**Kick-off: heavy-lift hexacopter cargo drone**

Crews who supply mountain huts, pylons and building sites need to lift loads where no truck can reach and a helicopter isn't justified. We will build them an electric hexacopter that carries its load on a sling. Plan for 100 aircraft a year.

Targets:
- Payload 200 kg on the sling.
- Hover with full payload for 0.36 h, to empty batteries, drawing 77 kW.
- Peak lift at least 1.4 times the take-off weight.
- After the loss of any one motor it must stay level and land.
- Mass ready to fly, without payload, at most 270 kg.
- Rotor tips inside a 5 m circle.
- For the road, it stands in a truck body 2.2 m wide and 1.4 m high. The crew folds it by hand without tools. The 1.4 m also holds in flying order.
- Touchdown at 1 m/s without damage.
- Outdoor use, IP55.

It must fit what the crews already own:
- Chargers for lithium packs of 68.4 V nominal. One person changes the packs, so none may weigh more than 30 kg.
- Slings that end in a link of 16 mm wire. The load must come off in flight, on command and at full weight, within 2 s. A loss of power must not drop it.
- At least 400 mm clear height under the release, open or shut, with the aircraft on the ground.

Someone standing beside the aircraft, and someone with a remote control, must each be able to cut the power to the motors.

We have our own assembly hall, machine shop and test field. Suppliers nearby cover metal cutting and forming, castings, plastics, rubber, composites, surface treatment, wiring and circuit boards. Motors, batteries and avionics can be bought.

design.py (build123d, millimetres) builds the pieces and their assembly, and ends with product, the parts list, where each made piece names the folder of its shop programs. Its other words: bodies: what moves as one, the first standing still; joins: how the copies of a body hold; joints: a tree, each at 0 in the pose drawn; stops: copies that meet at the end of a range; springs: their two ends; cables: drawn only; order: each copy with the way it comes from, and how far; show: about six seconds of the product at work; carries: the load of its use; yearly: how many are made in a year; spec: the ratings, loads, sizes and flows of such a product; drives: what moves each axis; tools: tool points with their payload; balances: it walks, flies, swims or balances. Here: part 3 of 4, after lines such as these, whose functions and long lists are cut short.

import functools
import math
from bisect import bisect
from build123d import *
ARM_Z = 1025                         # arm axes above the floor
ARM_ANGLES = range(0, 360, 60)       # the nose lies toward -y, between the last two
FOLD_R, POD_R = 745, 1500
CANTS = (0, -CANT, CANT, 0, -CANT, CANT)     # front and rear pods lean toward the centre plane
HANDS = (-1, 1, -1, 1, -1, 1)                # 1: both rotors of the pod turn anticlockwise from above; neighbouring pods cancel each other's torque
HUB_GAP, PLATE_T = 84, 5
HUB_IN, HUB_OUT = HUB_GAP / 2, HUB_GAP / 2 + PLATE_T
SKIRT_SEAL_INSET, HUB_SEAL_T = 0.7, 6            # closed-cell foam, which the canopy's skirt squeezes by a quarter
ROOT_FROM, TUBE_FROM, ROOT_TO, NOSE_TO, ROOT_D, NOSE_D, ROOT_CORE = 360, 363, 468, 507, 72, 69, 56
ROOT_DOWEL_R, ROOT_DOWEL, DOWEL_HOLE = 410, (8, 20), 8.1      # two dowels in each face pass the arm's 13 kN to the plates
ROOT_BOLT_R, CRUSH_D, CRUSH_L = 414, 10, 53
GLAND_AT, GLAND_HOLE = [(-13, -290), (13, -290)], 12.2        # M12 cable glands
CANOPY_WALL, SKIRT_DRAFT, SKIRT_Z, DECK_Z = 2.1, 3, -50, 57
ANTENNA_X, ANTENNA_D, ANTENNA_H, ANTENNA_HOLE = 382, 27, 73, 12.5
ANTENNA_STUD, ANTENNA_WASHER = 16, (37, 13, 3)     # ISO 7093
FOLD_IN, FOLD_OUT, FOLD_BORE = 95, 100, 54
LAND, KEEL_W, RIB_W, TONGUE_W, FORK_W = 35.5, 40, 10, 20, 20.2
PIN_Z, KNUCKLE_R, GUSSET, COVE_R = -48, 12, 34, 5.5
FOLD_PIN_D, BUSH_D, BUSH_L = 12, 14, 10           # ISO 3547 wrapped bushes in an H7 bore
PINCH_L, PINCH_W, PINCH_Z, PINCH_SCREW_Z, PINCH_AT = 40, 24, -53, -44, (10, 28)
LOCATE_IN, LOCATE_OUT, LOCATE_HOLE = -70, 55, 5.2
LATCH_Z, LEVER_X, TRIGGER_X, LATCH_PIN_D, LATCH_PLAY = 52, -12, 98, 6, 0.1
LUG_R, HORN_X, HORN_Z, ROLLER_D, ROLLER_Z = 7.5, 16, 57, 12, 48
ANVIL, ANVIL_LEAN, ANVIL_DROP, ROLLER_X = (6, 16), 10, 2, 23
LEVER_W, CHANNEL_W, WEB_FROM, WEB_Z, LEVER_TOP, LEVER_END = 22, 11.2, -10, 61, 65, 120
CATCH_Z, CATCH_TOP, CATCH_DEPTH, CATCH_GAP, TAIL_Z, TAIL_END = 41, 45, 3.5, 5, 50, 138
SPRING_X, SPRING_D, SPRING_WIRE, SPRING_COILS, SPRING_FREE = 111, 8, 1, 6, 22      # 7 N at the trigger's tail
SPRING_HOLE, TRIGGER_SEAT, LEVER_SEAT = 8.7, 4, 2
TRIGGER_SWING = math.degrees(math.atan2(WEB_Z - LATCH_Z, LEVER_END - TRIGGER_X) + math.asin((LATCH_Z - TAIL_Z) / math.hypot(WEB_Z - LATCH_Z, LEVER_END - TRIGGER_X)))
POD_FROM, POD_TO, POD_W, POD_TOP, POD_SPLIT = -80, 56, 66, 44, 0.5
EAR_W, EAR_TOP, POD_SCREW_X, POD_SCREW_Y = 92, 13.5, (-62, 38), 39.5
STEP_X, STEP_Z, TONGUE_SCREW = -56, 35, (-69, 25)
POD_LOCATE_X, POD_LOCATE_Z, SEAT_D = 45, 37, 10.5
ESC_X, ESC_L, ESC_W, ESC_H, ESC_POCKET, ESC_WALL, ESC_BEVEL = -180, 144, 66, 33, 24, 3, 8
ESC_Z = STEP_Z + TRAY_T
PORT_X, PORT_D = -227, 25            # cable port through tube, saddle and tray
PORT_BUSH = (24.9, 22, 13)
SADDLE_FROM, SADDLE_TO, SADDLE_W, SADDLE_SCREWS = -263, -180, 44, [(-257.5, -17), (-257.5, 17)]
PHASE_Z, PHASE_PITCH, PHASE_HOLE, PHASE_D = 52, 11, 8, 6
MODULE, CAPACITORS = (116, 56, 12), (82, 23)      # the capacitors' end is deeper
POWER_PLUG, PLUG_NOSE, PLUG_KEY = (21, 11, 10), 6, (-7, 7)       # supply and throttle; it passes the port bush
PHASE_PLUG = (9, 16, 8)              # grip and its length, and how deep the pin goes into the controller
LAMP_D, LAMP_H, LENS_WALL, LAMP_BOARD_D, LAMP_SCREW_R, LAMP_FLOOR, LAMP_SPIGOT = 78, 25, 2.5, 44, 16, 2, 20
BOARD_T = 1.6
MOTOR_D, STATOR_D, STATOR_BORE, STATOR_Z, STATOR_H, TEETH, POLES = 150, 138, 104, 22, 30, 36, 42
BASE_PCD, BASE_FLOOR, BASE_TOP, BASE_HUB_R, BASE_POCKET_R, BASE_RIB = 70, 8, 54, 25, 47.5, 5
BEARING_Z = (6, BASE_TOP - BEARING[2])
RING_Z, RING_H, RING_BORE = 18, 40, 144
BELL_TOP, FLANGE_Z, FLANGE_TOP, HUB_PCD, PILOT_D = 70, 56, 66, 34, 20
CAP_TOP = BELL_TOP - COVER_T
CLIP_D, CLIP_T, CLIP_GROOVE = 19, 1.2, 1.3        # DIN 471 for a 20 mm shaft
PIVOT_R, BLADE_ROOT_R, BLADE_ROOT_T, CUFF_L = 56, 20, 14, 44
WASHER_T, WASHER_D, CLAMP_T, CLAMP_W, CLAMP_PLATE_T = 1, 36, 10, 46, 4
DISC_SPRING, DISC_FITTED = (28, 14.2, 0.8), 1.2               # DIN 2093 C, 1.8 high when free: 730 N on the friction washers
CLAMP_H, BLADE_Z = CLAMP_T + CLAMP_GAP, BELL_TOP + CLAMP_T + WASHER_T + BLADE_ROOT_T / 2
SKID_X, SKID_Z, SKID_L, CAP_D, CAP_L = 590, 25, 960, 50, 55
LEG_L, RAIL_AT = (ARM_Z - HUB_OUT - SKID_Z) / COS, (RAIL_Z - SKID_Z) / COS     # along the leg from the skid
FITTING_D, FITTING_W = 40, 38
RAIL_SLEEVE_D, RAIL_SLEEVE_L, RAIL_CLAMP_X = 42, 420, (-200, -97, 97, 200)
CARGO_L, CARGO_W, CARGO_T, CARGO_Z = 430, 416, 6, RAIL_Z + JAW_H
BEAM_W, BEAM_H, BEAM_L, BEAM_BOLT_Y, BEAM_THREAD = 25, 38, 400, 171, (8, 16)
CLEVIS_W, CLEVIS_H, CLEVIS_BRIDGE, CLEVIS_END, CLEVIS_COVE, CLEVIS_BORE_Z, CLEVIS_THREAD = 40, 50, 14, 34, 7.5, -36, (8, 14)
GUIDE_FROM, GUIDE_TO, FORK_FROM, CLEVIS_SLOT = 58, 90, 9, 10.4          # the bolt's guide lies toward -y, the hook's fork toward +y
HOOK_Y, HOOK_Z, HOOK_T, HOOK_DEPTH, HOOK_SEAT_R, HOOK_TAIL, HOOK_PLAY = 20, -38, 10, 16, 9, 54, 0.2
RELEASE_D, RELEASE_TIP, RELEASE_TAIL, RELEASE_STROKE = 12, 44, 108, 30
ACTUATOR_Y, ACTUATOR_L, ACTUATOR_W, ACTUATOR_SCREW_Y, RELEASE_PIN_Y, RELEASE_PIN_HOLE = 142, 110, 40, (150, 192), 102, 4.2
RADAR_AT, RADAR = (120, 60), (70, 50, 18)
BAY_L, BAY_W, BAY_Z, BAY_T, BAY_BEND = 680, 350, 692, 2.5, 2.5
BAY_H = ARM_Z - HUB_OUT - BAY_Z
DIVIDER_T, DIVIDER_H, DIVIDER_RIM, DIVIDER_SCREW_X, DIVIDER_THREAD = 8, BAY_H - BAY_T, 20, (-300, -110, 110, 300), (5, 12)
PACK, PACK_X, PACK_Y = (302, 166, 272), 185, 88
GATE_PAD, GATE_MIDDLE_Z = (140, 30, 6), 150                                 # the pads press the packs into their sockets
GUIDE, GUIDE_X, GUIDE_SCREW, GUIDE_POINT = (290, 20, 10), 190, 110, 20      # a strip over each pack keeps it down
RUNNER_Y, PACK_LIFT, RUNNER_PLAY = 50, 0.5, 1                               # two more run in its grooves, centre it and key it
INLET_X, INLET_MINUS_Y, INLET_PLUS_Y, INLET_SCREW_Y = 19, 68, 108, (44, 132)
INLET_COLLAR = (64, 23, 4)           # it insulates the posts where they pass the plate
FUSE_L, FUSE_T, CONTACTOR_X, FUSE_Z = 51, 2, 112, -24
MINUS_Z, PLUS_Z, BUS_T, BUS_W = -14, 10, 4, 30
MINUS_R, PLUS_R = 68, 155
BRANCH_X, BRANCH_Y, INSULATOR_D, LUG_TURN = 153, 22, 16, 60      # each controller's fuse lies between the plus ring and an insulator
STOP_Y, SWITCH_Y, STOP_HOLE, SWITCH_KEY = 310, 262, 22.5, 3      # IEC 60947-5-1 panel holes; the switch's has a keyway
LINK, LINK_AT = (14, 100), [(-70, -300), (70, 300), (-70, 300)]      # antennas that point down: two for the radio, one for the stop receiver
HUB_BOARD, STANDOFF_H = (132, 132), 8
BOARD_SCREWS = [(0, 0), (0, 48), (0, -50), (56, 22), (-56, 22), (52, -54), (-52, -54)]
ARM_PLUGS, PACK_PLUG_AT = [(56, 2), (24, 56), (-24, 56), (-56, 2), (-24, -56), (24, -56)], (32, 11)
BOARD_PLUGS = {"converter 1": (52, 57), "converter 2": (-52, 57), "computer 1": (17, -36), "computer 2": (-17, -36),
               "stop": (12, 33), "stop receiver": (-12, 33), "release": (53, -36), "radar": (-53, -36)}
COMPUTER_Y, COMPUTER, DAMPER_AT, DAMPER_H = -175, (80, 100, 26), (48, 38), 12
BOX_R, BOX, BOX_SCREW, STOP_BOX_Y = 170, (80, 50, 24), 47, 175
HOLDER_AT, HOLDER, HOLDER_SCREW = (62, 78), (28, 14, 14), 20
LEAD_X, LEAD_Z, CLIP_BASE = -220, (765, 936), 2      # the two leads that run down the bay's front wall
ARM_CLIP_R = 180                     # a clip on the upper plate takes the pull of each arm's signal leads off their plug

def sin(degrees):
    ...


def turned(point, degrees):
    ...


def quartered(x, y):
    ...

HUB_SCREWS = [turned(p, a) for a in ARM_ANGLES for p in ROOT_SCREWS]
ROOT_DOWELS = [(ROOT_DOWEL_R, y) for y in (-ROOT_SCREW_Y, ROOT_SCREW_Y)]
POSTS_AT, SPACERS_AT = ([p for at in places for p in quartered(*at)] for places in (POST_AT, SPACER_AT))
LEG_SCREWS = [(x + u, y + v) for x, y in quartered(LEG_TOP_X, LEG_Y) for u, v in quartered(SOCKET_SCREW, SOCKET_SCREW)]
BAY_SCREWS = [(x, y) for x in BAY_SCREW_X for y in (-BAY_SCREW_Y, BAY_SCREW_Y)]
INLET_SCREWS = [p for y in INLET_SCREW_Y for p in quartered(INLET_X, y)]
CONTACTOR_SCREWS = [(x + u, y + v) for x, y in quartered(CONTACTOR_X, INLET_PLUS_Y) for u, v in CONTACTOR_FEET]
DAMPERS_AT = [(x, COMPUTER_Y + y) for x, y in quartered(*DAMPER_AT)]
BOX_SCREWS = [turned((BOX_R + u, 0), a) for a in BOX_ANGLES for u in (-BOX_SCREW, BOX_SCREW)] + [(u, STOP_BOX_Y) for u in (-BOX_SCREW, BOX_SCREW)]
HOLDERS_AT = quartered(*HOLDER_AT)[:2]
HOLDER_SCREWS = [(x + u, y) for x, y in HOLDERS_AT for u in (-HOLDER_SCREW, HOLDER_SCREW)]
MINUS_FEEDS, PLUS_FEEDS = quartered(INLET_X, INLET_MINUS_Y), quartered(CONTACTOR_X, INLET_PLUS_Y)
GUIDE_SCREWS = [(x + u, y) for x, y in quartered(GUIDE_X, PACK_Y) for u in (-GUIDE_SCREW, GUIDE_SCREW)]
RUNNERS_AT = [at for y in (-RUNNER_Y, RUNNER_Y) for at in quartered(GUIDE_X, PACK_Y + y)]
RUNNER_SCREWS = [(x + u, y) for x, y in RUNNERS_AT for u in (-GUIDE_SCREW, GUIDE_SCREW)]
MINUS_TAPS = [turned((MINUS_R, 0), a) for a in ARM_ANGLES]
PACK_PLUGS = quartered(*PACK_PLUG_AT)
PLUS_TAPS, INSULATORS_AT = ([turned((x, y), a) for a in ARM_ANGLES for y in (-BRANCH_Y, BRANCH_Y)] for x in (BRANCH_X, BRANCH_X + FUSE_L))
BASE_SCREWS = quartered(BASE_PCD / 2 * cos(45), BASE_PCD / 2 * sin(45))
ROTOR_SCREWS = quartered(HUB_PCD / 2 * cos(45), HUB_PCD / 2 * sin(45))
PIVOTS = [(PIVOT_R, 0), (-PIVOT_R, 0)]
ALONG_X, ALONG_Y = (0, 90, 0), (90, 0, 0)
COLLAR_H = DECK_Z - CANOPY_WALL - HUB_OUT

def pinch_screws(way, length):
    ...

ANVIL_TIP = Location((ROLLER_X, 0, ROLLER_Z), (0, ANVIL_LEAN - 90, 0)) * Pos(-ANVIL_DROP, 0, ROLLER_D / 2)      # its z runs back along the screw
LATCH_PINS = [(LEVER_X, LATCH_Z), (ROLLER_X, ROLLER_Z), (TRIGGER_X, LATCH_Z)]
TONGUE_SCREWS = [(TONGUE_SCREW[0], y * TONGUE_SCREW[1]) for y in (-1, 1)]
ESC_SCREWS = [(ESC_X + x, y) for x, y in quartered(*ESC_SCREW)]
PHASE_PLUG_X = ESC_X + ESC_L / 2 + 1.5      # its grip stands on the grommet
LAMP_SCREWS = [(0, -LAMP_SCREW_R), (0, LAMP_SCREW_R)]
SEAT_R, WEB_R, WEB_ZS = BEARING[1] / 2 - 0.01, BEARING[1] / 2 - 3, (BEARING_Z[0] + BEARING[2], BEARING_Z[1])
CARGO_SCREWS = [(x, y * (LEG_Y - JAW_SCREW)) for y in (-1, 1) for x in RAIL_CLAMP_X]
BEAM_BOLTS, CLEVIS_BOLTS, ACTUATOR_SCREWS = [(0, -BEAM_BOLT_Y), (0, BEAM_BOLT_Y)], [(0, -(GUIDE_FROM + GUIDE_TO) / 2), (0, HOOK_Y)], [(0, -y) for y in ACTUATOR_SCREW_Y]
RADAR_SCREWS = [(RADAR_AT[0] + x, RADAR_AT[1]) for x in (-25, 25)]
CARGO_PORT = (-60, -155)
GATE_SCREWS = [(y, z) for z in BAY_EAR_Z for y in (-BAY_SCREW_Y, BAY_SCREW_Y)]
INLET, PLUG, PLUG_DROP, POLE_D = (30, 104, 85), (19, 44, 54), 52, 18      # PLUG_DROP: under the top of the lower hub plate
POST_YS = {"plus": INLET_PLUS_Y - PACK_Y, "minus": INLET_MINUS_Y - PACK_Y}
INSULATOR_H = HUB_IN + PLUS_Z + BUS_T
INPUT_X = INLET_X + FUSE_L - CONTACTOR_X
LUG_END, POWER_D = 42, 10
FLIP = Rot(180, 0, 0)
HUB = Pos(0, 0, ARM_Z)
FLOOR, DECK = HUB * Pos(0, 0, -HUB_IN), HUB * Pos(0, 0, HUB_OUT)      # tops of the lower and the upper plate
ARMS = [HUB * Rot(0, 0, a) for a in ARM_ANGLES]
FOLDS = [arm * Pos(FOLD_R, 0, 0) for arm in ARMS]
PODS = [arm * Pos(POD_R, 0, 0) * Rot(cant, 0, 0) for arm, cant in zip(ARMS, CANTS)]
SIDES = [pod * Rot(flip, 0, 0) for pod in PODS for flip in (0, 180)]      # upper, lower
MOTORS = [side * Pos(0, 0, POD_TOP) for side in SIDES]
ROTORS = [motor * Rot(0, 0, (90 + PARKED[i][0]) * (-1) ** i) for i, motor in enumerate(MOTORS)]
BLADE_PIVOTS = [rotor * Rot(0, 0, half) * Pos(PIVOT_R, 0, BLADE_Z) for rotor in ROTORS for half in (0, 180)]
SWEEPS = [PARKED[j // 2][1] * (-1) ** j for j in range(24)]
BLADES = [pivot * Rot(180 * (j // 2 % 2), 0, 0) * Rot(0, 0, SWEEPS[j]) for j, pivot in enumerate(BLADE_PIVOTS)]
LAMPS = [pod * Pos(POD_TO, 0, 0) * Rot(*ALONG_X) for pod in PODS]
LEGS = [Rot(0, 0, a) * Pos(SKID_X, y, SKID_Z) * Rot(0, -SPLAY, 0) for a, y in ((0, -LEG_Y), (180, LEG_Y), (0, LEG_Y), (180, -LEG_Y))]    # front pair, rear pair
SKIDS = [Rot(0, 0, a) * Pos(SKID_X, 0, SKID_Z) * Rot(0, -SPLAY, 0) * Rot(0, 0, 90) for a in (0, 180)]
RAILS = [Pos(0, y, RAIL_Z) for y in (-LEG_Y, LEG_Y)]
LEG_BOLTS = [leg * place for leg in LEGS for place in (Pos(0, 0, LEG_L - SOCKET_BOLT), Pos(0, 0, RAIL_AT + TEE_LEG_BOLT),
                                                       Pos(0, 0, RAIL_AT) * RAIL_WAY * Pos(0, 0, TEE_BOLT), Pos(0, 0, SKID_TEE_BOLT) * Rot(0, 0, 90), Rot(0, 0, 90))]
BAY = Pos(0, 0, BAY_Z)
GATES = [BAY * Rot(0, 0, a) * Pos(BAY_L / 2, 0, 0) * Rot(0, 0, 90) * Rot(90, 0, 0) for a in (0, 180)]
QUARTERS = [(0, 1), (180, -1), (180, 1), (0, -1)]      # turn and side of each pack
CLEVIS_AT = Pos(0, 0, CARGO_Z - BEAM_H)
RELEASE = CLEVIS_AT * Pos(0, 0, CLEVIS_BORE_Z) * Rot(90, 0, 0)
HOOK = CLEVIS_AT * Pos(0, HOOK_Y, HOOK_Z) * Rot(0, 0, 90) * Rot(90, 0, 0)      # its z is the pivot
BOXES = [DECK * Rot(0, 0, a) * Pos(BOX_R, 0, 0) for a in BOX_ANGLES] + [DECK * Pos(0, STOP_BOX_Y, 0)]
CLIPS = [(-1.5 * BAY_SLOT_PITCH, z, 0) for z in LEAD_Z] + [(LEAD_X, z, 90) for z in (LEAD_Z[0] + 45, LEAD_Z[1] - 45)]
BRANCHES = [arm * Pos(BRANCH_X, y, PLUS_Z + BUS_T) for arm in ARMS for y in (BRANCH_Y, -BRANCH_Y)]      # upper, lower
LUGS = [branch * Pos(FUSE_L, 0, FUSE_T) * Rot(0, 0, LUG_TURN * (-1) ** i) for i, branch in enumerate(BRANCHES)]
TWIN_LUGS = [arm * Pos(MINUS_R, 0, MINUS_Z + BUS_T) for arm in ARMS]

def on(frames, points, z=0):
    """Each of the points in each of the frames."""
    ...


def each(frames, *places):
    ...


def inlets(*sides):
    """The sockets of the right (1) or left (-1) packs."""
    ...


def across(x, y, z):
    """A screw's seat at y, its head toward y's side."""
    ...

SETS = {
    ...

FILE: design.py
    "root dowel": ("Root dowel", on(each(ARMS, Pos(), FLIP), ROOT_DOWELS, HUB_OUT - ROOT_DOWEL[1])),
    "post": ("Hub post", on(HUB, POSTS_AT)),
    "spacer": ("Plate spacer", on(HUB, SPACERS_AT)),
    "lower screw": ("Cap screw M6x16, thread lock", on(HUB * FLIP, HUB_SCREWS + SPACERS_AT, HUB_OUT)),
    "upper screw": ("Cap screw M6x16, thread lock", on(DECK, HUB_SCREWS + SPACERS_AT)),
    "canopy": ("Canopy", [HUB]),
    "skirt seal": ("Skirt seal", on(ARMS, [(0, 0)], -HUB_IN - HUB_SEAL_T)),
    "arm seal": ("Arm seal", each(ARMS, Pos(ROOT_TO, 0, 0) * Rot(0, 0, 90) * Rot(90, 0, 0))),
    "bonding nut": ("Bonding nut", on(DECK, POSTS_AT)),
    "canopy screw": ("Cap screw M6x100, thread lock", on(HUB * FLIP, POSTS_AT, HUB_OUT)),
    "antenna": ("Antenna", on(HUB, [(ANTENNA_X, 0), (-ANTENNA_X, 0)], DECK_Z)),
    "antenna washer": ("Antenna washer", on(HUB * FLIP, [(ANTENNA_X, 0), (-ANTENNA_X, 0)], CANOPY_WALL - DECK_Z)),
    "antenna nut": ("Thin nut M12, thread lock", on(HUB * FLIP, [(ANTENNA_X, 0), (-ANTENNA_X, 0)], CANOPY_WALL - DECK_Z + ANTENNA_WASHER[2])),

    "inner half": ("Inner fold half", FOLDS),
    "outer half": ("Outer fold half", FOLDS),
    "bush": ("Plain bush", each(FOLDS, Location((0, 0, PIN_Z), ALONG_Y), Location((0, 0, PIN_Z), (-90, 0, 0)))),
    "fold pin": ("Fold pin", each(FOLDS, across(0, KEEL_W / 2, PIN_Z))),
    "fold nut": ("Lock nut M10", each(FOLDS, across(0, -KEEL_W / 2, PIN_Z))),
    "inner pinch": ("Cap screw M5x20, thread lock", each(FOLDS, *[across(x, PINCH_W / 2, PINCH_SCREW_Z) for x in pinch_screws(-1, FOLD_IN)])),
    "outer pinch": ("Cap screw M5x20, thread lock", each(FOLDS, *[across(x, PINCH_W / 2, PINCH_SCREW_Z) for x in pinch_screws(1, FOLD_OUT)])),
    "inner locator": ("Button screw M5x8, thread lock", on(FOLDS, [(LOCATE_IN, 0)], LAND)),
    "outer locator": ("Button screw M5x8, thread lock", on(FOLDS, [(LOCATE_OUT, 0)], LAND)),
    "inner liner": ("Fold liner", each(FOLDS, Rot(0, 0, 180))),
    "outer liner": ("Fold liner", FOLDS),
    "anvil": ("Set screw M6x16, nylon patch", each(FOLDS, ANVIL_TIP * Pos(0, 0, ANVIL[1]))),
    "lever": ("Lock lever", FOLDS),
    "wave washer": ("Wave washer", each(FOLDS, *[across(LEVER_X, y * (RIB_W / 2 + 0.05), LATCH_Z) for y in (-1, 1)])),
    "roller": ("Lock roller", each(FOLDS, Location((ROLLER_X, 0, ROLLER_Z), ALONG_Y))),
    "trigger": ("Lock trigger", FOLDS),
    "spring": ("Trigger spring", on(FOLDS, [(SPRING_X, 0)], TAIL_Z - TRIGGER_SEAT)),

    "latch pin": ("Dowel pin 6x22", each(FOLDS, *[Location((x, LEVER_W / 2, z), ALONG_Y) for x, z in LATCH_PINS])),
    "plain tube": ("Outer tube", [pod for pod, cant in zip(PODS, CANTS) if not cant]),
    "canted tube": ("Canted outer tube", [pod * Rot(180 * (cant < 0), 0, 0) for pod, cant in zip(PODS, CANTS) if cant]),

    "pod half": ("Pod half", SIDES),
    "pod screw": ("Cap screw M6x25, thread lock", on(SIDES, [(x, POD_SCREW_Y) for x in POD_SCREW_X], EAR_TOP)),
    "pod locator": ("Button screw M5x16, thread lock", on(PODS, [(POD_LOCATE_X, 0)], POD_LOCATE_Z)),
    "tray": ("Controller tray", on(SIDES, [(0, 0)], STEP_Z)),
    "cover": ("Controller cover", on(SIDES, [(ESC_X, 0)], ESC_Z)),
    "module": ("Speed controller", on(SIDES, [(ESC_X, 0)], ESC_Z + ESC_POCKET)),
    "power plug": ("Controller plug", on(SIDES, [(PORT_X, 0)], ESC_Z + ESC_POCKET - MODULE[2])),
    "phase plug": ("Phase plug", each(SIDES, *[Location((PHASE_PLUG_X, k * PHASE_PITCH, PHASE_Z), ALONG_X) for k in (-1, 0, 1)])),
    "grommet": ("Phase grommet", each(SIDES, *[Location((ESC_X + ESC_L / 2 - ESC_WALL, k * PHASE_PITCH, PHASE_Z), ALONG_X) for k in (-1, 0, 1)])),
    "cover screw": ("Button screw M4x12, nylon patch", on(each(SIDES, FLIP), ESC_SCREWS, -STEP_Z)),
    "tongue screw": ("Button screw M5x12, thread lock", on(SIDES, TONGUE_SCREWS, ESC_Z)),
    "saddle": ("Tray saddle", SIDES),
    "saddle screw": ("Button screw M4x12, nylon patch", on(SIDES, SADDLE_SCREWS, ESC_Z)),
    "port bush": ("Port bush", on(SIDES, [(PORT_X, 0)], ESC_Z + 1 - PORT_BUSH[2])),
    "reflector": ("Lamp reflector", LAMPS),
    "lamp board": ("Lamp board", on(LAMPS, [(0, 0)], LAMP_FLOOR)),
    "lamp screw": ("Button screw M3x6, thread lock", on(LAMPS, LAMP_SCREWS, LAMP_FLOOR + BOARD_T)),
    "lens": ("Lamp lens", LAMPS),

    "base": ("Motor base", MOTORS),
    "base screw": ("Cap screw M8x20, thread lock", on(MOTORS, BASE_SCREWS, BASE_FLOOR)),
    "core": ("Motor stator", on(MOTORS, [(0, 0)], STATOR_Z)),
    "winding": ("Stator winding", on(MOTORS, [(0, 0)], STATOR_Z)),
    "outer ring": ("Bearing outer ring", each(MOTORS, *[Pos(0, 0, z) for z in BEARING_Z])),
    "inner ring": ("Bearing inner ring", each(ROTORS, *[Pos(0, 0, z) for z in BEARING_Z])),
    "shaft": ("Motor shaft", ROTORS),
    "bearing spacer": ("Bearing spacer", on(ROTORS, [(0, 0)], WEB_ZS[0])),
    "circlip": ("Circlip", on(ROTORS, [(0, 0)], BEARING_Z[0] - CLIP_T - 0.15)),
    "bell": ("Bell cap", ROTORS),
    "bell cover": ("Bell cover", on(ROTORS, [(0, 0)], CAP_TOP)),
    "rotor ring": ("Rotor ring", on(ROTORS, [(0, 0)], RING_Z)),
    "magnets": ("Rotor magnets", on(ROTORS, [(0, 0)], STATOR_Z)),
    "clamp": ("Blade clamp", on(ROTORS, [(0, 0)], BELL_TOP)),
    "clamp plate": ("Clamp plate", on(ROTORS, [(0, 0)], BELL_TOP + CLAMP_H)),
    "rotor screw": ("Button screw M6x45, thread lock", on(ROTORS, ROTOR_SCREWS, BELL_TOP + CLAMP_H + CLAMP_PLATE_T)),
    "blade screw": ("Button screw M8x30, thread lock", on(ROTORS, PIVOTS, BELL_TOP + CLAMP_H + CLAMP_PLATE_T)),
    "washer": ("Blade washer", each(BLADE_PIVOTS, Pos(0, 0, -BLADE_ROOT_T / 2 - WASHER_T), Pos(0, 0, BLADE_ROOT_T / 2))),
    "blade sleeve": ("Blade sleeve", on(ROTORS, PIVOTS, BELL_TOP + CLAMP_T)),
    "disc spring": ("Disc spring", on(ROTORS, PIVOTS, BELL_TOP + CLAMP_H - DISC_FITTED)),
    "tang": ("Blade tang", [blade * Rot(180 * (HANDS[j // 4] < 0), 0, 0) for j, blade in enumerate(BLADES)]),
    "clockwise": ("Clockwise blade", [blade for j, blade in enumerate(BLADES) if HANDS[j // 4] < 0]),
    "anticlockwise": ("Anticlockwise blade", [blade for j, blade in enumerate(BLADES) if HANDS[j // 4] > 0]),

    "leg": ("Leg", each(LEGS, Rot(0, -90, 0))),
    "socket": ("Leg socket", on(LEGS, [(0, 0)], LEG_L)),
    "socket screw": ("Cap screw M6x16, thread lock", on(FLOOR, LEG_SCREWS)),
    "rail tee": ("Rail tee", on(LEGS, [(0, 0)], RAIL_AT)),
    "skid tee": ("Skid tee", each(LEGS, Rot(0, 0, 90))),
    "leg bolt": ("Cap screw M5x45", each(LEG_BOLTS, across(0, FITTING_W / 2, 0))),
    "leg nut": ("Lock nut M5", each(LEG_BOLTS, across(0, -FITTING_W / 2, 0))),
    "skid": ("Skid", SKIDS),
    "cap": ("Skid cap", each(SKIDS, *[Rot(0, a, 0) * Pos(0, 0, SKID_L / 2 + 5 - CAP_L) for a in (-90, 90)])),
    "rail": ("Cross rail", RAILS),
    "sleeve": ("Rail sleeve", RAILS),
    "rail clamp": ("Rail clamp", [rail * Pos(x, 0, 0) * Rot(0, 0, a) * Rot(90, 0, 0) for rail, a in zip(RAILS, (90, -90)) for x in RAIL_CLAMP_X]),
    "cargo plate": ("Cargo plate", [Pos(0, 0, CARGO_Z)]),
    "cargo screw": ("Cap screw M6x30, thread lock", on(Pos(), CARGO_SCREWS, CARGO_Z + CARGO_T)),
    "beam": ("Cargo beam", [Pos(0, 0, CARGO_Z - BEAM_H / 2)]),
    "beam bolt": ("Cap screw M8x20, thread lock", on(Pos(), BEAM_BOLTS, CARGO_Z + CARGO_T)),
    "clevis bolt": ("Cap screw M8x55, thread lock", on(Pos(), CLEVIS_BOLTS, CARGO_Z + CARGO_T)),
    "clevis": ("Cargo clevis", [CLEVIS_AT]),
    "clevis bush": ("Plain bush", [RELEASE * Pos(0, 0, GUIDE_FROM + BUSH_L) * FLIP, RELEASE * Pos(0, 0, GUIDE_TO - BUSH_L)]),
    "hook": ("Cargo hook", [HOOK * Pos(0, 0, -HOOK_T / 2)]),
    "hook bush": ("Plain bush", [HOOK * Pos(0, 0, -HOOK_T / 2)]),
    "hook pin": ("Fold pin", [HOOK * Pos(0, 0, CLEVIS_W / 2)]),
    "hook nut": ("Lock nut M10", [HOOK * FLIP * Pos(0, 0, CLEVIS_W / 2)]),
    "release bolt": ("Release bolt", [RELEASE]),
    "release pin": ("Spring pin", [RELEASE * Location((-10, 0, RELEASE_PIN_Y), ALONG_X)]),
    "actuator": ("Release actuator", [RELEASE]),
    "rod": ("Release actuator rod", [RELEASE]),
    "actuator screw": ("Cap screw M5x55, thread lock", on(Pos(), ACTUATOR_SCREWS, CARGO_Z + CARGO_T)),
    "radar": ("Radar altimeter", [Pos(*RADAR_AT, CARGO_Z)]),
    "radar screw": ("Button screw M4x14, nylon patch", on(Pos(), RADAR_SCREWS, CARGO_Z + CARGO_T)),

    "bay": ("Battery bay", [BAY]),
    "bay nut": ("Clinch nut M6", on(BAY * FLIP, BAY_SCREWS, BAY_T - BAY_H)),
    "bay screw": ("Cap screw M6x12, thread lock", on(FLOOR, BAY_SCREWS)),
    "divider": ("Bay divider", [BAY * Location((0, 0, BAY_T), ALONG_Y)]),
    "divider foot": ("Button screw M5x12, thread lock", on(BAY * FLIP, [(x, 0) for x in DIVIDER_SCREW_X])),
    "divider head": ("Button screw M5x12, thread lock", on(FLOOR, [(x, 0) for x in DIVIDER_SCREW_X])),
    "gate": ("Bay gate", GATES),
    "gate pad": ("Gate pad", on(each(GATES, Rot(0, 180, 0)), [(-PACK_Y, 110), (PACK_Y, 110)])),
    "gate nut": ("Clinch nut M5", on(each(GATES, Rot(0, 180, 0)), GATE_SCREWS, BAY_T)),
    "gate screw": ("Gate screw", on(GATES, [*GATE_SCREWS, (0, GATE_MIDDLE_Z)], BAY_T)),
    "retainer": ("Gate screw retainer", on(GATES, [*GATE_SCREWS, (0, GATE_MIDDLE_Z)], BAY_T)),
    "runner": ("Pack guide", on(BAY, RUNNERS_AT, BAY_T)),
    "runner screw": ("Button screw M4x10, nylon patch", on(BAY * FLIP, RUNNER_SCREWS)),
    "guide": ("Pack guide", on(HUB, quartered(GUIDE_X, PACK_Y), -HUB_OUT - GUIDE[2])),
    "guide screw": ("Button screw M4x14, nylon patch", on(FLOOR, GUIDE_SCREWS)),
    "pack": ("Battery pack", [BAY * Rot(0, 0, a) * Pos(PACK_X, side * PACK_Y, BAY_T + PACK_LIFT) for a, side in QUARTERS]),

    "inlet": ("Battery socket", inlets(1)),
    "plus contact": ("Plus contact", inlets(1)),
    "minus contact": ("Minus contact", inlets(1)),
    "left inlet": ("Left battery socket", inlets(-1)),
    "left plus contact": ("Left plus contact", inlets(-1)),
    "left minus contact": ("Left minus contact", inlets(-1)),
    "inlet seal": ("Socket seal", each(inlets(1, -1), Location((INLET[0] / 2 - 2, 0, -PLUG_DROP), ALONG_X))),
    "inlet screw": ("Button screw M5x12, thread lock", on(FLOOR, INLET_SCREWS)),
    "contactor": ("Contactor", [FLOOR * Rot(0, 0, a) * Pos(CONTACTOR_X, side * INLET_PLUS_Y, 0) for a, side in QUARTERS]),
    "contactor screw": ("Button screw M5x12, thread lock", on(FLOOR, CONTACTOR_SCREWS, 6)),
    "fuse": ("Pack fuse", on(HUB, quartered(INLET_X + FUSE_L / 2, INLET_PLUS_Y), FUSE_Z)),
    "fuse screw": ("Button screw M8x16, thread lock", on(HUB, quartered(INLET_X, INLET_PLUS_Y) + quartered(INLET_X + FUSE_L, INLET_PLUS_Y), FUSE_Z + FUSE_T)),
    "minus bus": ("Minus bus ring", [HUB * Pos(0, 0, MINUS_Z)]),
    "plus bus": ("Plus bus ring", [HUB * Pos(0, 0, PLUS_Z)]),
    "bus screw": ("Button screw M8x16, thread lock", on(HUB, MINUS_FEEDS, MINUS_Z + BUS_T) + on(HUB, PLUS_FEEDS, PLUS_Z + BUS_T)),
    "minus nut": ("Clinch nut M6", on(HUB * FLIP, MINUS_TAPS, -MINUS_Z)),
    "plus nut": ("Clinch nut M6", on(HUB * FLIP, PLUS_TAPS, -PLUS_Z)),
    "insulator": ("Fuse insulator", on(FLOOR, INSULATORS_AT)),
    "branch fuse": ("Branch fuse", on(BRANCHES, [(FUSE_L / 2, 0)])),
    "branch screw": ("Cap screw M6x12, thread lock", on(BRANCHES, [(0, 0)], FUSE_T)),
    "twin lug": ("Twin cable lug", TWIN_LUGS),
    "lug": ("Cable lug", LUGS),
    "lug screw": ("Cap screw M6x12, thread lock", on(TWIN_LUGS + LUGS, [(0, 0)], 2.5)),
    "switch": ("Main switch", [FLOOR * Pos(0, SWITCH_Y, -PLATE_T)]),
    "switch nut": ("Main switch nut", [FLOOR * Pos(0, SWITCH_Y, 0)]),
    "link antenna": ("Link antenna", on(HUB, LINK_AT, -HUB_OUT)),
    "link nut": ("Thin nut M12, thread lock", on(FLOOR, LINK_AT)),
    "stop": ("Emergency stop button", [FLOOR * Pos(0, STOP_Y, -PLATE_T)]),
    "stop nut": ("Stop button nut", [FLOOR * Pos(0, STOP_Y, 0)]),
    "gland": ("Cable gland", on(HUB, GLAND_AT, -HUB_OUT)),
    "gland nut": ("Cable gland nut", on(FLOOR, GLAND_AT)),
    "standoff": ("Board standoff", on(DECK, BOARD_SCREWS)),
    "hub board": ("Signal hub board", [DECK * Pos(0, 0, STANDOFF_H)]),
    "board screw": ("Button screw M3x6, thread lock", on(DECK, BOARD_SCREWS, STANDOFF_H + BOARD_T)),
    "damper": ("Rubber mount", on(DECK, DAMPERS_AT)),
    "computer": ("Flight computer", [DECK * Pos(0, COMPUTER_Y, DAMPER_H)]),
    "computer screw": ("Button screw M4x8, nylon patch", on(DECK, DAMPERS_AT, DAMPER_H + 3)),
    "converter": ("Converter", BOXES[:2]),
    "radio": ("Radio", BOXES[2:3]),
    "receiver": ("RTK receiver", BOXES[3:4]),
    "stop receiver": ("Stop receiver", BOXES[4:]),
    "holder": ("Fuse holder", on(DECK, HOLDERS_AT)),
    "box screw": ("Button screw M4x8, nylon patch", on(DECK, BOX_SCREWS + HOLDER_SCREWS, 3)),
    "clip": ("Cable clip", [Location((x, -BAY_W / 2, z), ALONG_Y) * Rot(0, 0, turn) for x, z, turn in CLIPS]),
    "arm clip": ("Cable clip", on(ARMS, [(ARM_CLIP_R, 0)], HUB_OUT)),
}
PLACES, COPIES = {}, {}
for key, (piece, places) in SETS.items():
    before = PLACES.setdefault(piece, [])
    COPIES[key] = [f"{piece}-{len(before) + n + 1}" for n in range(len(places))]
    before += places
COPIES["blade"] = [COPIES["anticlockwise" if HANDS[j // 4] > 0 else "clockwise"][j // 8 * 4 + j % 4] for j in range(24)]
COPIES["outer tube"] = [COPIES["canted tube"][k - 1 - k // 3] if CANTS[k] else COPIES["plain tube"][k // 3] for k in range(6)]
COPIES["inlets"] = [COPIES["inlet" if side > 0 else "left inlet"][n // 2] for n, (_, side) in enumerate(QUARTERS)]


def share(key, unit, units):
    """The copies of a set that belong to one of so many like units."""
    count = len(COPIES[key]) // units
    return COPIES[key][unit * count:(unit + 1) * count]


def one(key, number=0):
    return COPIES[key][number]


def spot(frame, x=0, y=0, z=0):
    return [round(v, 3) for v in (frame * Pos(x, y, z)).position]


def toward(frame, x=0, y=0, z=0):
    return [round(v, 6) for v in ((frame * Pos(x, y, z)).position - frame.position).normalized()]


# ================================================================ pieces
BLACK, RED, STEEL = "#1d1d1f anodised aluminium", "#f02d24 plastic", "stainless steel"
AL60, AL70, AL50 = "aluminium 6061-T6", "aluminium 7075-T6", "aluminium 5052-H32"
MADE = {
    "Canopy": ("ASA", RED), "Hub post": (AL60, BLACK), "Plate spacer": (AL60, BLACK),
    "Upper hub plate": (AL70, BLACK), "Lower hub plate": (AL70, BLACK), "Root block": (AL60, BLACK), "Crush sleeve": (AL60, BLACK),
    "Inner tube": (AL70, BLACK), "Outer tube": (AL70, BLACK), "Canted outer tube": (AL70, BLACK),
    "Inner fold half": (AL60, BLACK), "Outer fold half": (AL60, BLACK), "Fold liner": ("rubber EPDM", "black rubber"),
    "Lock lever": (AL70, BLACK), "Lock trigger": (AL70, BLACK), "Lock roller": ("stainless steel 420", STEEL), "Trigger spring": ("stainless steel 304", STEEL),
    "Pod half": (AL60, BLACK), "Controller tray": (AL60, BLACK), "Controller cover": (AL60, BLACK), "Tray saddle": (AL60, BLACK),
    "Lamp reflector": (AL60, "polished aluminium"), "Lamp lens": ("PC", "clear"), "Lamp board": ("FR4", "white"),
    "Motor base": (AL60, BLACK), "Motor shaft": ("stainless steel 303", STEEL), "Bell cap": (AL60, BLACK), "Rotor ring": ("mild steel S235", "#1d1d1f paint"),
    "Blade clamp": (AL70, BLACK), "Clamp plate": (AL70, BLACK), "Blade washer": ("acetal (POM)", "black plastic"),
    "Blade tang": ("stainless spring steel 301", STEEL), "Blade sleeve": ("stainless steel 303", STEEL),
    "Clockwise blade": ("PA6-GF30", "#3a3838 plastic"), "Anticlockwise blade": ("PA6-GF30", "#3a3838 plastic"),
    "Leg": (AL70, BLACK), "Skid": (AL70, BLACK), "Cross rail": (AL70, BLACK), "Rail sleeve": ("rubber EPDM", "black rubber"),
    "Leg socket": (AL60, BLACK), "Rail tee": (AL60, BLACK), "Skid tee": (AL60, BLACK), "Rail clamp": (AL60, BLACK),
    "Cargo plate": (AL70, BLACK), "Cargo beam": (AL60, BLACK), "Cargo clevis": (AL70, BLACK), "Release bolt": ("stainless steel 420", STEEL),
    "Battery bay": (AL50, BLACK), "Bay divider": (AL60, BLACK), "Bay gate": (AL50, BLACK), "Gate pad": ("foam", "black foam"),
    "Pack guide": ("acetal (POM)", "black plastic"), "Socket seal": ("foam", "black foam"),
    "Plus bus ring": ("copper", "tin"), "Minus bus ring": ("copper", "tin"), "Signal hub board": ("FR4", "green"),
    "Skirt seal": ("foam", "black foam"), "Arm seal": ("foam", "black foam"), "Bell cover": (AL50, BLACK), "Bearing spacer": (AL70, "aluminium"),
    "Cargo hook": ("stainless steel 420", STEEL),
}
PITCH = {3: 0.5, 4: 0.7, 5: 0.8, 6: 1, 8: 1.25, 10: 1.5, 12: 1.75}


def thread(d, start, end, male=False, pitch=None):
    return {"male": male, "d": d, "pitch": pitch or PITCH[d], "from": list(start), "to": list(end)}


def upright(d, points, top, depth):
    return [thread(d, (x, y, top), (x, y, top - depth)) for x, y in points]


def unit(name, finish, material, grams, *threads):
    return {"bought": name, "finish": finish, "material": material, "grams": grams, **({"threads": list(threads)} if threads else {})}


MOTOR = "outrunner brushless motor set 138 x 30, 48 rpm/V, 13 kW peak, 46 N m peak, sensorless"
GLAND = "cable gland M12 x 1.5 with lock nut, 3 to 6.5 mm, IP68"
SOCKET = "blind-mate battery socket, two floating 18 mm poles and data contacts, 100 V 700 A"
LEFT_SOCKET = f"left-hand {SOCKET}"
GATE_SCREW = "self-clinching captive panel screw M5, spring-loaded, with ratchet lock"
SWITCH = "rotary main switch 22 mm, latching in three positions, 4 NO 24 V 3 A, IP65"
ACTUATOR = "linear actuator 12 V 3 A 750 N, 30 mm stroke, ball screw, holding brake and manual override, with potentiometer and servo driver"
STOP = "emergency stop button 22 mm, latching, 2 NO and 1 NC 24 V 6 A, IP65"
BOUGHT = {
    "Motor stator": unit(MOTOR, "dark grey steel", "electrical steel M270-35A", 900),
    "Stator winding": unit(MOTOR, "copper", "copper", 520),
    "Rotor magnets": unit(MOTOR, "nickel", "neodymium", 220),
    "Bearing outer ring": {"bought": "BEARING 6004"}, "Bearing inner ring": {"bought": "BEARING 6004"},
    "Circlip": {**unit("DIN 471 circlip 20 x 1.2", STEEL, "stainless spring steel 301", 1.4), "flexible": True},
    "Speed controller": unit("potted FOC speed controller ESC 18S 80 V 250 A, isolated throttle line with telemetry", "dark grey plastic", "epoxy", 260),
    "Controller plug": unit("keyed latching plug, two 8 mm power contacts 100 V 250 A and throttle pins", "black plastic", "PA6", 14),
    "Phase plug": unit("insulated 6 mm bullet plug 250 A", "black plastic", "copper", 7),
    "Wave washer": {"bought": "DIN137 M6", "material": "stainless spring steel 301", "finish": STEEL},
    "Disc spring": unit("DIN 2093 C disc spring 28 x 14.2 x 0.8", STEEL, "stainless spring steel 301", 2.9),
    "Fold pin": unit("ISO 7379 shoulder screw 12 x 40 M10, class 12.9, zinc flake", "blackened steel",
                     "alloy steel 42CrMo4", 60, thread(10, (0, 0, -KEEL_W), (0, 0, -KEEL_W - 16), True)),
    "Spring pin": unit("ISO 8752 slotted spring pin 4 x 20", STEEL, "stainless spring steel 301", 1.2),
    "Plain bush": unit("ISO 3547 wrapped plain bush 12 x 14 x 10, steel back with PTFE lining", STEEL, "stainless steel 316", 3),
    "Gate screw": unit(GATE_SCREW, "blackened steel", "stainless steel 304", 14, thread(5, (0, 0, 0), (0, 0, -8), True)),
    "Gate screw retainer": unit(GATE_SCREW, "blackened steel", "stainless steel 304", 4),
    "Root dowel": unit("ISO 8734 dowel pin 8 x 20, hardened and ground", STEEL, "stainless steel 420", 8),
    "Antenna washer": unit("ISO 7093 washer M12", STEEL, "stainless steel 304", 22),
    "Fuse holder": unit("chassis fuse holder with fuse 100 V DC 5 A", "black plastic", "PA6", 14),
    "Cable clip": unit("adhesive cable clip for two 5 mm leads", "black plastic", "PA6", 2),
    "Skid cap": unit("rubber ferrule for 30 mm tube", "black rubber", "rubber EPDM", 80),
    "Antenna": unit("helical GNSS RTK antenna, M12 stud", "black plastic", "ASA", 40, thread(12, (0, 0, 0), (0, 0, -ANTENNA_STUD), True)),
    "Bonding nut": unit("bonding fastener, 23 mm base with M6 collar", STEEL, "stainless steel 316", 5, *upright(6, [(0, 0)], COLLAR_H, COLLAR_H)),
    "Battery pack": unit("lithium battery pack 18S 68.4 V 102 Ah in a sealed case, with BMS protection, thermistor and CAN", "#2a2a2d plastic", "PC-ABS V0", 26000),
    **{name: entry for names, bought, y in ((("Battery socket", "Plus contact", "Minus contact"), SOCKET, 1),
                                            (("Left battery socket", "Left plus contact", "Left minus contact"), LEFT_SOCKET, -1))
       for name, entry in zip(names, (
           unit(bought, "black plastic", "PBT-GF30", 210, *upright(5, [(0, at - PACK_Y) for at in INLET_SCREW_Y], -PLATE_T, 12)),
           unit(bought, "tin", "copper", 170, *upright(8, [(0, y * POST_YS["plus"])], FUSE_Z + HUB_IN, 16)),
           unit(bought, "tin", "copper", 220, *upright(8, [(0, y * POST_YS["minus"])], MINUS_Z + HUB_IN, 16))))},
    "Branch fuse": unit("bolt-down fuse 100 V 200 A, slow", "tin", "copper", 20),
    "Fuse insulator": unit("standoff insulator 16 x 56, M6 stud and thread", "red plastic", "PBT-GF30", 24,
                           thread(6, (0, 0, 0), (0, 0, 0.5 - PLATE_T), True), *upright(6, [(0, 0)], INSULATOR_H, 12)),
    "Cable lug": unit("crimp lug 25 mm2, M6", "tin", "copper", 16),
    "Main switch": unit(SWITCH, "black plastic", "PA6", 35), "Main switch nut": unit(SWITCH, "black plastic", "PA6", 3),
    "Link antenna": unit("dipole radio antenna, M12 bulkhead stud with seal", "black plastic", "ASA", 25, thread(12, (0, 0, 0), (0, 0, ANTENNA_STUD), True)),
    "Stop receiver": unit("remote stop receiver 12 V 1 W with two paired transmitters, latching relays with 2 NO and 1 NC 6 A", "dark grey plastic", "PC-ABS", 90),
    "Pack fuse": unit("bolt-down fuse 100 V 500 A", "tin", "copper", 25),
    "Contactor": unit("sealed latching contactor 100 V 700 A with precharge, close and trip coils 12 V 0.4 A", "black plastic", "PBT-GF30", 330,
                      *upright(8, [(INPUT_X, 0)], FUSE_Z + HUB_IN, 16), *upright(8, [(0, 0)], PLUS_Z + HUB_IN, 16)),
    "Twin cable lug": unit("twin crimp lug 2 x 25 mm2, M6", "tin", "copper", 30),
    "Emergency stop button": unit(STOP, "red plastic", "PA6", 45), "Stop button nut": unit(STOP, "black plastic", "PA6", 3),
    "Cable gland": unit(GLAND, "black plastic", "PA6", 4, thread(12, (0, 0, 0), (0, 0, 9), True, 1.5)),
    "Cable gland nut": unit(GLAND, "black plastic", "PA6", 1, thread(12, (0, 0, 4), (0, 0, 0), False, 1.5)),
    "Port bush": unit("nylon cable bush 25 x 22 x 13", "black plastic", "PA6", 1.6),
    "Phase grommet": unit("cable grommet for a 6 mm lead in an 8 mm hole", "black rubber", "rubber EPDM", 0.3),
    "Flight computer": unit("flight computer 12 V 10 W with two supply inputs, three inertial units, barometer and compass", "aluminium", AL60, 320),
    "Converter": unit("isolated DC-DC converter 100 V to 12 V 8 A, fused, with remote off", "aluminium", AL60, 160),
    "Radio": unit("telemetry and control radio 12 V 5 W", "dark grey plastic", "PC-ABS", 90),
    "RTK receiver": unit("dual-antenna RTK receiver 12 V 2 W", "dark grey plastic", "PC-ABS", 80),
    "Radar altimeter": unit("radar altimeter 12 V 2 W, CAN", "black plastic", "PC", 85, *upright(4, [(x - RADAR_AT[0], 0) for x, _ in RADAR_SCREWS], 0, 9)),
    "Release actuator": unit(ACTUATOR, "black paint", AL60, 480, *[thread(5, (0, -CLEVIS_BORE_Z, y), (0, -CLEVIS_BORE_Z - 14, y)) for y in ACTUATOR_SCREW_Y]),
    "Release actuator rod": unit(ACTUATOR, STEEL, "stainless steel 304", 70),
    "Rubber mount": unit("rubber vibration mount 12 x 12, M4 stud and thread", "black rubber", "rubber NR",
                         4, thread(4, (0, 0, 0), (0, 0, -6), True), *upright(4, [(0, 0)], DAMPER_H, 7)),
    "Board standoff": unit("standoff M3 x 8, stud and thread", STEEL, "stainless steel 303", 1.2,
                           thread(3, (0, 0, 0), (0, 0, -6), True), *upright(3, [(0, 0)], STANDOFF_H, 7)),
}
STANDARDS = {"Cap screw": "ISO4762", "Button screw": "ISO7380", "Lock nut": "ISO7040",
             "Thin nut": "ISO4035", "Clinch nut": "CLINCH", "Set screw": "ISO4026", "Dowel pin": "ISO2338"}


def piece_entry(name):
    if name in MADE:
        return {"folder": name.lower().replace(" ", "_"), "material": MADE[name][0], "finish": MADE[name][1]}
    if name in BOUGHT:
        return BOUGHT[name]
    kind, size = name.split(",")[0].rsplit(" ", 1)
    return {"bought": f"{STANDARDS[kind]} {size}", "material": "stainless steel 420" if kind == "Set screw" else "stainless steel 304",
            "finish": STEEL if size == "M8x30" or kind == "Dowel pin" else "blackened steel"}


# ================================================================ bodies, joins and joints
ROTOR_NAMES = [f"{level} rotor {k + 1}" for k in range(6) for level in ("upper", "lower")]
BLADE_NAMES = [f"{rotor} blade {side}" for rotor in ROTOR_NAMES for side in "AB"]
ON_ARM = ("outer half", "bush", "outer liner", "anvil", "outer pinch", "outer locator", "outer tube", "pod half", "pod screw",
          "pod locator", "tray", "cover", "module", "power plug", "phase plug", "grommet", "cover screw", "tongue screw", "saddle", "saddle screw", "port bush",
          "reflector", "lamp board", "lamp screw", "lens", "base", "base screw", "core", "winding", "outer ring")
ON_ROTOR = ("inner ring", "shaft", "circlip", "bell", "rotor ring", "magnets", "clamp", "clamp plate", "rotor screw", "blade screw", "washer",
            "blade sleeve", "disc spring", "bearing spacer", "bell cover")


def bodies():
    out = {"frame": [one("lower plate")], "release": [one("release bolt"), one("release pin"), one("rod")], "hook": [one("hook"), one("hook bush")]}
    for k in range(6):
        out[f"arm {k + 1}"] = [c for key in ON_ARM for c in share(key, k, 6)]
        out[f"lever {k + 1}"] = [c for key in ("lever", "roller", "latch pin", "spring", "wave washer") for c in share(key, k, 6)]
        out[f"trigger {k + 1}"] = [one("trigger", k)]
    out |= {name: [c for key in ON_ROTOR for c in share(key, i, 12)] for i, name in enumerate(ROTOR_NAMES)}
    return out | {name: [one("blade", j), one("tang", j)] for j, name in enumerate(BLADE_NAMES)}


def joins():
    def pairs(many, few, how):
        return [[a, b, how] for n, b in enumerate(COPIES[few]) for a in share(many, n, len(COPIES[few]))]
    return [
        *pairs("inner tube", "root", "glue"), *pairs("inner tube", "inner half", "clamp"),
        *pairs("outer tube", "outer half", "clamp"), *pairs("pod half", "outer tube", "clamp"),
        *pairs("inner liner", "inner half", "glue"), *pairs("outer liner", "outer half", "glue"),
        *pairs("bush", "outer half", "press"), *pairs("latch pin", "lever", "press"), *pairs("module", "cover", "glue"),
        *pairs("grommet", "cover", "snap"), *pairs("saddle", "outer tube", "glue"), *pairs("port bush", "saddle", "glue"), *pairs("lens", "reflector", "glue"),
        # Stator, rotor ring and the bearings' outer rings are pressed with retaining compound as well
        *pairs("core", "base", "press"), *pairs("outer ring", "base", "press"), *pairs("circlip", "shaft", "snap"), *pairs("bell", "shaft", "press"),
        *[[bearing, one("shaft", n // 2), "press" if n % 2 else "glue"] for n, bearing in enumerate(COPIES["inner ring"])],
        *pairs("power plug", "module", "press"), *pairs("phase plug", "module", "press"),
        *pairs("rotor ring", "bell", "press"), *pairs("magnets", "rotor ring", "glue"), *pairs("blade", "tang", "overmould"),
        *pairs("leg", "socket", "glue"), *pairs("leg", "rail tee", "glue"), *pairs("leg", "skid tee", "glue"), *pairs("rail tee", "rail", "glue"),
        *[[tee, one("skid", n % 2), "glue"] for n, tee in enumerate(COPIES["skid tee"])],
        *pairs("cap", "skid", "press"), *pairs("sleeve", "rail", "press"), *pairs("rail clamp", "sleeve", "clamp"),
        *pairs("release pin", "rod", "press"), *pairs("clevis bush", "clevis", "press"), *pairs("hook bush", "hook", "press"),
        *pairs("bay nut", "bay", "press"), *pairs("gate nut", "bay", "press"), *pairs("gate pad", "gate", "glue"),
        *pairs("root dowel", "root", "press"), *pairs("clip", "bay", "glue"), *pairs("inlet seal", "inlets", "glue"),
        *pairs("skirt seal", "lower plate", "glue"), *pairs("arm seal", "root", "glue"), *pairs("arm seal", "lower plate", "glue"),
        *pairs("arm clip", "upper plate", "glue"), *pairs("retainer", "gate", "press"),
        *pairs("post", "upper plate", "glue"), *pairs("bonding nut", "canopy", "glue"),
        *pairs("minus nut", "minus bus", "press"), *pairs("plus nut", "plus bus", "press"), *pairs("lug", "branch fuse", "clamp"),
    ]

def joints():
    out = [{"name": "cargo release", "type": "slide", "on": "frame", "moves": "release", "at": spot(RELEASE), "axis": toward(RELEASE, z=1), "range": [0, RELEASE_STROKE]},
           {"name": "cargo hook", "type": "hinge", "on": "frame", "moves": "hook", "at": spot(HOOK), "axis": toward(HOOK, z=1), "range": [0, 90],
            "after": {"cargo release": RELEASE_STROKE}, "holds_by": [one("release bolt"), one("hook")]}]
    for k, fold in enumerate(FOLDS):
        arm, lever, trigger = (f"{name} {k + 1}" for name in ("arm", "lever", "trigger"))
        out += [
            {"name": f"fold {k + 1}", "type": "hinge", "on": "frame", "moves": arm, "at": spot(fold, z=PIN_Z), "axis": toward(fold, y=1), "range": [0, 90],
             "after": {trigger: TRIGGER_SWING, lever: 90}, "holds_by": [one("roller", k), one("anvil", k)]},
            {"name": lever, "type": "hinge", "on": "frame", "moves": lever, "at": spot(fold, LEVER_X, 0, LATCH_Z), "axis": toward(fold, y=-1), "range": [0, 90],
             "after": {trigger: TRIGGER_SWING}, "holds_by": [one("trigger", k), one("outer half", k)]},
            {"name": trigger, "type": "hinge", "on": lever, "moves": trigger,
             "at": spot(fold, TRIGGER_X, 0, LATCH_Z), "axis": toward(fold, y=-1), "range": [0, TRIGGER_SWING]},
        ]
    for i, name in enumerate(ROTOR_NAMES):
        out.append({"name": name, "type": "hinge", "on": f"arm {i // 2 + 1}", "moves": name,
                    "at": spot(MOTORS[i], z=STATOR_Z + STATOR_H / 2), "axis": toward(PODS[i // 2], z=HANDS[i // 2])})
    for j, name in enumerate(BLADE_NAMES):
        out.append({"name": name, "type": "hinge", "on": ROTOR_NAMES[j // 2], "moves": name, "at": spot(BLADES[j]),
                    "axis": toward(BLADES[j], z=1), "range": [-90 - SWEEPS[j], 90 - SWEEPS[j]],
                    "holds_by": [one("washer", 2 * j), one("blade", j)]})
    return out


def stops():
    out = [{"joint": "cargo hook", "at": at, "between": [one("hook"), one("clevis")]} for at in (0, 90)]
    for k in range(6):
        halves, latch = [one("outer half", k), one("inner half", k)], [one("trigger", k), one("lever", k)]
        out += [{"joint": f"fold {k + 1}", "at": at, "between": halves} for at in (0, 90)]
        out += [{"joint": f"trigger {k + 1}", "at": at, "between": latch} for at in (0, TRIGGER_SWING)]
        out += [{"joint": f"lever {k + 1}", "at": 0, "between": [one("roller", k), halves[0]]}, {"joint": f"lever {k + 1}", "at": 90, "between": [latch[1], halves[1]]}]
    return out + [{"joint": name, "at": at - SWEEPS[j], "between": [one("blade", j), one("clamp", j // 2)]} for j, name in enumerate(BLADE_NAMES) for at in (-90, 90)]


# ================================================================ cables
def cable(d, finish, *corners):
    """A lead through corners (body, frame, x, y, z), each rounded to three diameters and a little more."""
    points, through = [Vector(spot(*corner[1:])) for corner in corners], []
    ways = [(b - a).normalized() for a, b in zip(points, points[1:])]
    for n, (corner, point) in enumerate(zip(corners, points)):
        before, after = ways[max(n - 1, 0)], ways[min(n, len(ways) - 1)]
        cut = 3.2 * d * math.tan(math.radians(before.get_angle(after)) / 2)
        ends = [(point - before * cut, before), (point + after * cut, after)] if cut > 1.5 else [(point, (before + after).normalized())]
        through += [[corner[0], [round(v, 2) for v in at], [round(v, 4) for v in way]] for at, way in ends]
    return {"d": d, "finish": f"{finish} rubber", "through": through}


def fixed(frame, *points, body="frame"):
    return [(body, frame, *point) for point in points]


PLUG_TOP = HUB_OUT + STANDOFF_H + BOARD_T + 10
# All leads cross the fold low in the bore, near its pin, where folding draws them out by 48 to 67 mm. A bow in the hub stores 80 mm or more of each.
PLUS_LANE, MINUS_LANE, THROTTLE_LANE, LAMP_LANE = (14.8, -11.3), (5.5, -17.7), (2.5, -9.5), (0, -5.5)
BOW_FROM, BOW_TO, PLUS_BOW, MINUS_BOW, SIGNAL_BOW, SIGNAL_Z = 246, 316, 125, 80, 60, 35


def arm_cables(k):
    arm, pod, moving = ARMS[k], PODS[k], f"arm {k + 1}"
    plug, side = ESC_Z + ESC_POCKET - MODULE[2] - POWER_PLUG[2], POWER_D / 2 + 0.5
    def along(y, z):
        return fixed(arm, (FOLD_R - 160, y, z)) + fixed(arm, (FOLD_R + 160, y, z), body=moving)
    def to_plug(level, x, y, z):
        return fixed(pod, (PORT_X - 110, y, level * z), (PORT_X + x, y, level * z), (PORT_X + x, y, level * plug), body=moving)
    def from_board(y, bow, z):
        (u, v), clip_z = turned(ARM_PLUGS[k], -ARM_ANGLES[k]), HUB_OUT + CLIP_BASE + 2.5
        return fixed(arm, (u, v + y, PLUG_TOP), (u, v + y, PLUG_TOP + 24), (110, y, PLUG_TOP + 24), (ARM_CLIP_R - 25, y, clip_z), (BOW_FROM - 22, y, clip_z),
                     (BOW_FROM + 10, y, SIGNAL_Z), (BOW_FROM + 10, bow, SIGNAL_Z), (BOW_TO - 20, bow, SIGNAL_Z), (BOW_TO - 20, y, SIGNAL_Z), (ROOT_FROM - 5, y, z), (ROOT_BOLT_R + 16, y, z))
    out = []
    for level, lug in zip((1, -1), LUGS[2 * k:2 * k + 2]):
        (y, z), high, corner = PLUS_LANE, PLUS_Z + BUS_T + FUSE_T + 6, (PLUS_BOW - BRANCH_Y) / sin(LUG_TURN)
        bow = fixed(lug, (LUG_END, 0, 6), (corner, 0, 6)) + fixed(arm, (BOW_TO + 4, level * PLUS_BOW, high), (BOW_TO + 4, level * y, 0), (ROOT_FROM + 5, level * y, 0), (ROOT_BOLT_R - 16, level * y, z))
        out.append(cable(POWER_D, "red", *bow, *along(level * y, z), *to_plug(level, 0, level * side, side)))
        (y, z), high = MINUS_LANE, MINUS_Z + BUS_T + 6
        bow = [(MINUS_R + LUG_END, y, high), (BOW_FROM, y, high), (BOW_FROM, MINUS_BOW, -12), (BOW_TO, MINUS_BOW, -12), (BOW_TO, y, z)]
        out.append(cable(POWER_D, "black", *fixed(arm, *[(u, -level * v, w) for u, v, w in bow]), *along(-level * y, z), *to_plug(level, 0, -level * side, side)))
        y, z = THROTTLE_LANE
        out.append(cable(4, "grey", *from_board(level * 3.5, level * SIGNAL_BOW, 8), *along(level * y, z), *to_plug(level, PLUG_KEY[0] - 0.5, 0, 15)))
    to_lamp = [(PORT_X - 110, 19, 0), (PORT_X + 60, 19, 0), (POD_FROM, 0, 0), (POD_TO + LAMP_FLOOR - 6, 0, 0)]
    out.append(cable(3, "black", *from_board(0, SIGNAL_BOW + 6, 14), *along(*LAMP_LANE), *fixed(pod, *to_lamp, body=moving)))
    for frame in SIDES[2 * k:2 * k + 2]:
        for y in (-PHASE_PITCH, 0, PHASE_PITCH):
            out.append(cable(PHASE_D, "black", *fixed(frame, (PHASE_PLUG_X + PHASE_PLUG[1], y, PHASE_Z), (-72, y, PHASE_Z), (-61, y, POD_TOP + STATOR_Z - 5), body=moving)))
    return out


def from_plug(plug, up_to, x=0):
    """A lead's first two corners, at a plug of the signal hub."""
    at = BOARD_PLUGS.get(plug, plug)
    return fixed(HUB, (at[0] + x, at[1], PLUG_TOP), (at[0] + x, at[1], up_to))


def into_box(n, x, y, over):
    return fixed(BOXES[n], (x, y, BOX[2] + over), (x, y, BOX[2]))


def hub_cables():
    box_top, computer_top, computer_y = HUB_OUT + BOX[2], HUB_OUT + DAMPER_H + COMPUTER[2], COMPUTER_Y + 42
    (holder_x, holder_y), holder_top, stud_z = HOLDER_AT, HUB_OUT + HOLDER[2], DECK_Z - ANTENNA_STUD + 2
    out = []
    for n, x in enumerate((1, -1)):
        fuse_x, fuse_z, minus_x, minus_z = x * (INLET_X + FUSE_L), FUSE_Z + 3.6, x * INLET_X, MINUS_Z + BUS_T + 1.6
        out += [
            cable(5, "black", *from_plug(f"computer {n + 1}", computer_top + 20), *fixed(HUB, (x * 10, computer_y, computer_top + 20), (x * 10, computer_y, computer_top))),
            cable(3, "red", *fixed(HUB, (fuse_x, INLET_PLUS_Y + 5, fuse_z), (fuse_x, INLET_PLUS_Y + 5, holder_top + 12),
                                   (fuse_x, holder_y, holder_top + 12), (fuse_x, holder_y, holder_top))),
            cable(3, "red", *fixed(HUB, (x * (holder_x - 8), holder_y, holder_top), (x * (holder_x - 8), holder_y, box_top + 14)), *into_box(n, 10, -14 * x, 14)),
            cable(3, "black", *fixed(HUB, (minus_x, INLET_MINUS_Y + 7, minus_z), (minus_x, 112, minus_z + 20), (minus_x, 112, box_top + 14)), *into_box(n, -5, 14 * x, 14)),
            cable(4, "black", *into_box(n, -28, 0, 26)[::-1], *from_plug(f"converter {n + 1}", box_top + 26)[::-1]),
            cable(3, "black", *into_box(n, 25, 14 * x, 14)[::-1], *fixed(HUB, (x * 70, 225, 78), (x * 4, SWITCH_Y, 72), (x * 4, SWITCH_Y, 30 - HUB_OUT))),
            cable(3, "black", *into_box(2 + n, -25, 0, 32)[::-1], *fixed(HUB, (-x * 25, computer_y, box_top + 32), (-x * 25, computer_y, computer_top))),
        ]
    out.append(cable(3, "grey", *fixed(BOXES[3], (BOX[0] / 2, 18, 14), (75, 18, 14)), *fixed(HUB, (300, -22, 52), (335, 0, 50), (ANTENNA_X - 6, 0, stud_z))))
    out.append(cable(3, "grey", *fixed(BOXES[3], (BOX[0] / 2, -18, 14), (70, -18, 14)),
                     *fixed(HUB, (120, -242, 57), (-120, -242, 57), (-300, -22, 52), (-335, 0, 50), (6 - ANTENNA_X, 0, stud_z))))
    starts = (into_box(2, 25, 12, 12)[::-1], [*into_box(2, 0, -14, 26)[::-1], *fixed(HUB, (-100, 100, 97), (-20, 215, 88))], into_box(4, -25, 12, 12)[::-1])
    for start, (x, y) in zip(starts, LINK_AT):
        out.append(cable(3, "grey", *start, *fixed(HUB, (x, y - math.copysign(30, y), 72), (x, y, 45), (x, y, ANTENNA_STUD - HUB_OUT))))
    out.append(cable(4, "black", *from_plug("stop", 98), *fixed(HUB, (0, 200, 90), (0, 288, 72), (0, 288, 22), (0, STOP_Y, 8), (0, STOP_Y, 36 - HUB_OUT))))
    out.append(cable(4, "black", *fixed(HUB, (6, SWITCH_Y + 6, 30 - HUB_OUT), (6, SWITCH_Y + 6, 12), (6, STOP_Y, 12), (6, STOP_Y, 36 - HUB_OUT))))
    out.append(cable(4, "black", *from_plug("stop receiver", box_top + 20), *into_box(4, -12, -12, 20)))
    for plug, (x, y) in zip(PACK_PLUGS, quartered(1, 1)):      # coils to the contactor, data to the socket
        low, lane = -30, 44
        coils = [(x * lane, y * 119, 88), (x * lane, y * 119, -4), (x * lane, y * 146, low), (x * (CONTACTOR_X - 38), y * 146, low), (x * (CONTACTOR_X - 19), y * (INLET_PLUS_Y + 19), low)]
        data = [(x * 8, y * 96, 82), (x * 8, y * 96, 0), (x * INLET_X, y * PACK_Y, -20), (x * INLET_X, y * PACK_Y, INLET_COLLAR[2] - HUB_IN)]
        out += [cable(3, "blue", *from_plug(plug, 88, 3 * x), *fixed(HUB, *coils)), cable(2, "blue", *from_plug(plug, 82, -3 * x), *fixed(HUB, *data))]
    for name, x, finish in (("release", 1, "red"), ("radar", -1, "black")):
        (lane, gland_y), port, wall = GLAND_AT[x > 0], CARGO_PORT[0] + 5 * x, -BAY_W / 2 - CLIP_BASE - 2.5
        upright_x, low, high = LEAD_X + 3 * x, LEAD_Z[0] + 3 * x, LEAD_Z[1] - 3 * x
        top = [(x * 45, -100, 95), (x * 30, -215, 93), (lane, gland_y, 90), (lane, gland_y, high - ARM_Z)]
        down_bay = [(lane, wall, high), (upright_x, wall, high), (upright_x, wall, low),
                    (port, wall, low), (port, wall, BAY_Z - 10), (port, CARGO_PORT[1], BAY_Z - 32), (port, CARGO_PORT[1], 585)]
        to_radar = [(port, RADAR_AT[1], 585), (50, RADAR_AT[1], 585), (50, RADAR_AT[1], CARGO_Z - 9), (RADAR_AT[0] - RADAR[0] / 2, RADAR_AT[1], CARGO_Z - 9)]
        out.append(cable(5, finish, *from_plug(name, 95), *fixed(HUB, *top), *fixed(Pos(), *down_bay, *([(-ACTUATOR_W / 2, CARGO_PORT[1], 585)] if x > 0 else to_radar))))
    return out


# ================================================================ order of assembly
def put(copies, frame, x=0, y=0, z=0):
    """A step: the copies come from that offset in the frame."""
    return {"put": [copies] if isinstance(copies, str) else list(copies), "from": toward(frame, x, y, z), "travel": math.hypot(x, y, z)}


def led(copies, frame, *moves):
    """A step: the copies come in by several straight moves, listed from their place outward."""
    return {"put": [copies] if isinstance(copies, str) else copies, "path": [spot(Location((0, 0, 0), frame.orientation), *move) for move in moves]}


def group(name, first, steps, frame, **way):
    return [{"group": name, "steps": [{"put": [first]}, *steps]}, put(f"@{name}", frame, **way)]


def down(*keys, by=60):
    return [put(COPIES[key], HUB, z=by) for key in keys]


def bolted(bolt, nut, n, frame):
    return [put(one(bolt, n), frame, y=100), put(one(nut, n), frame, y=-25)]
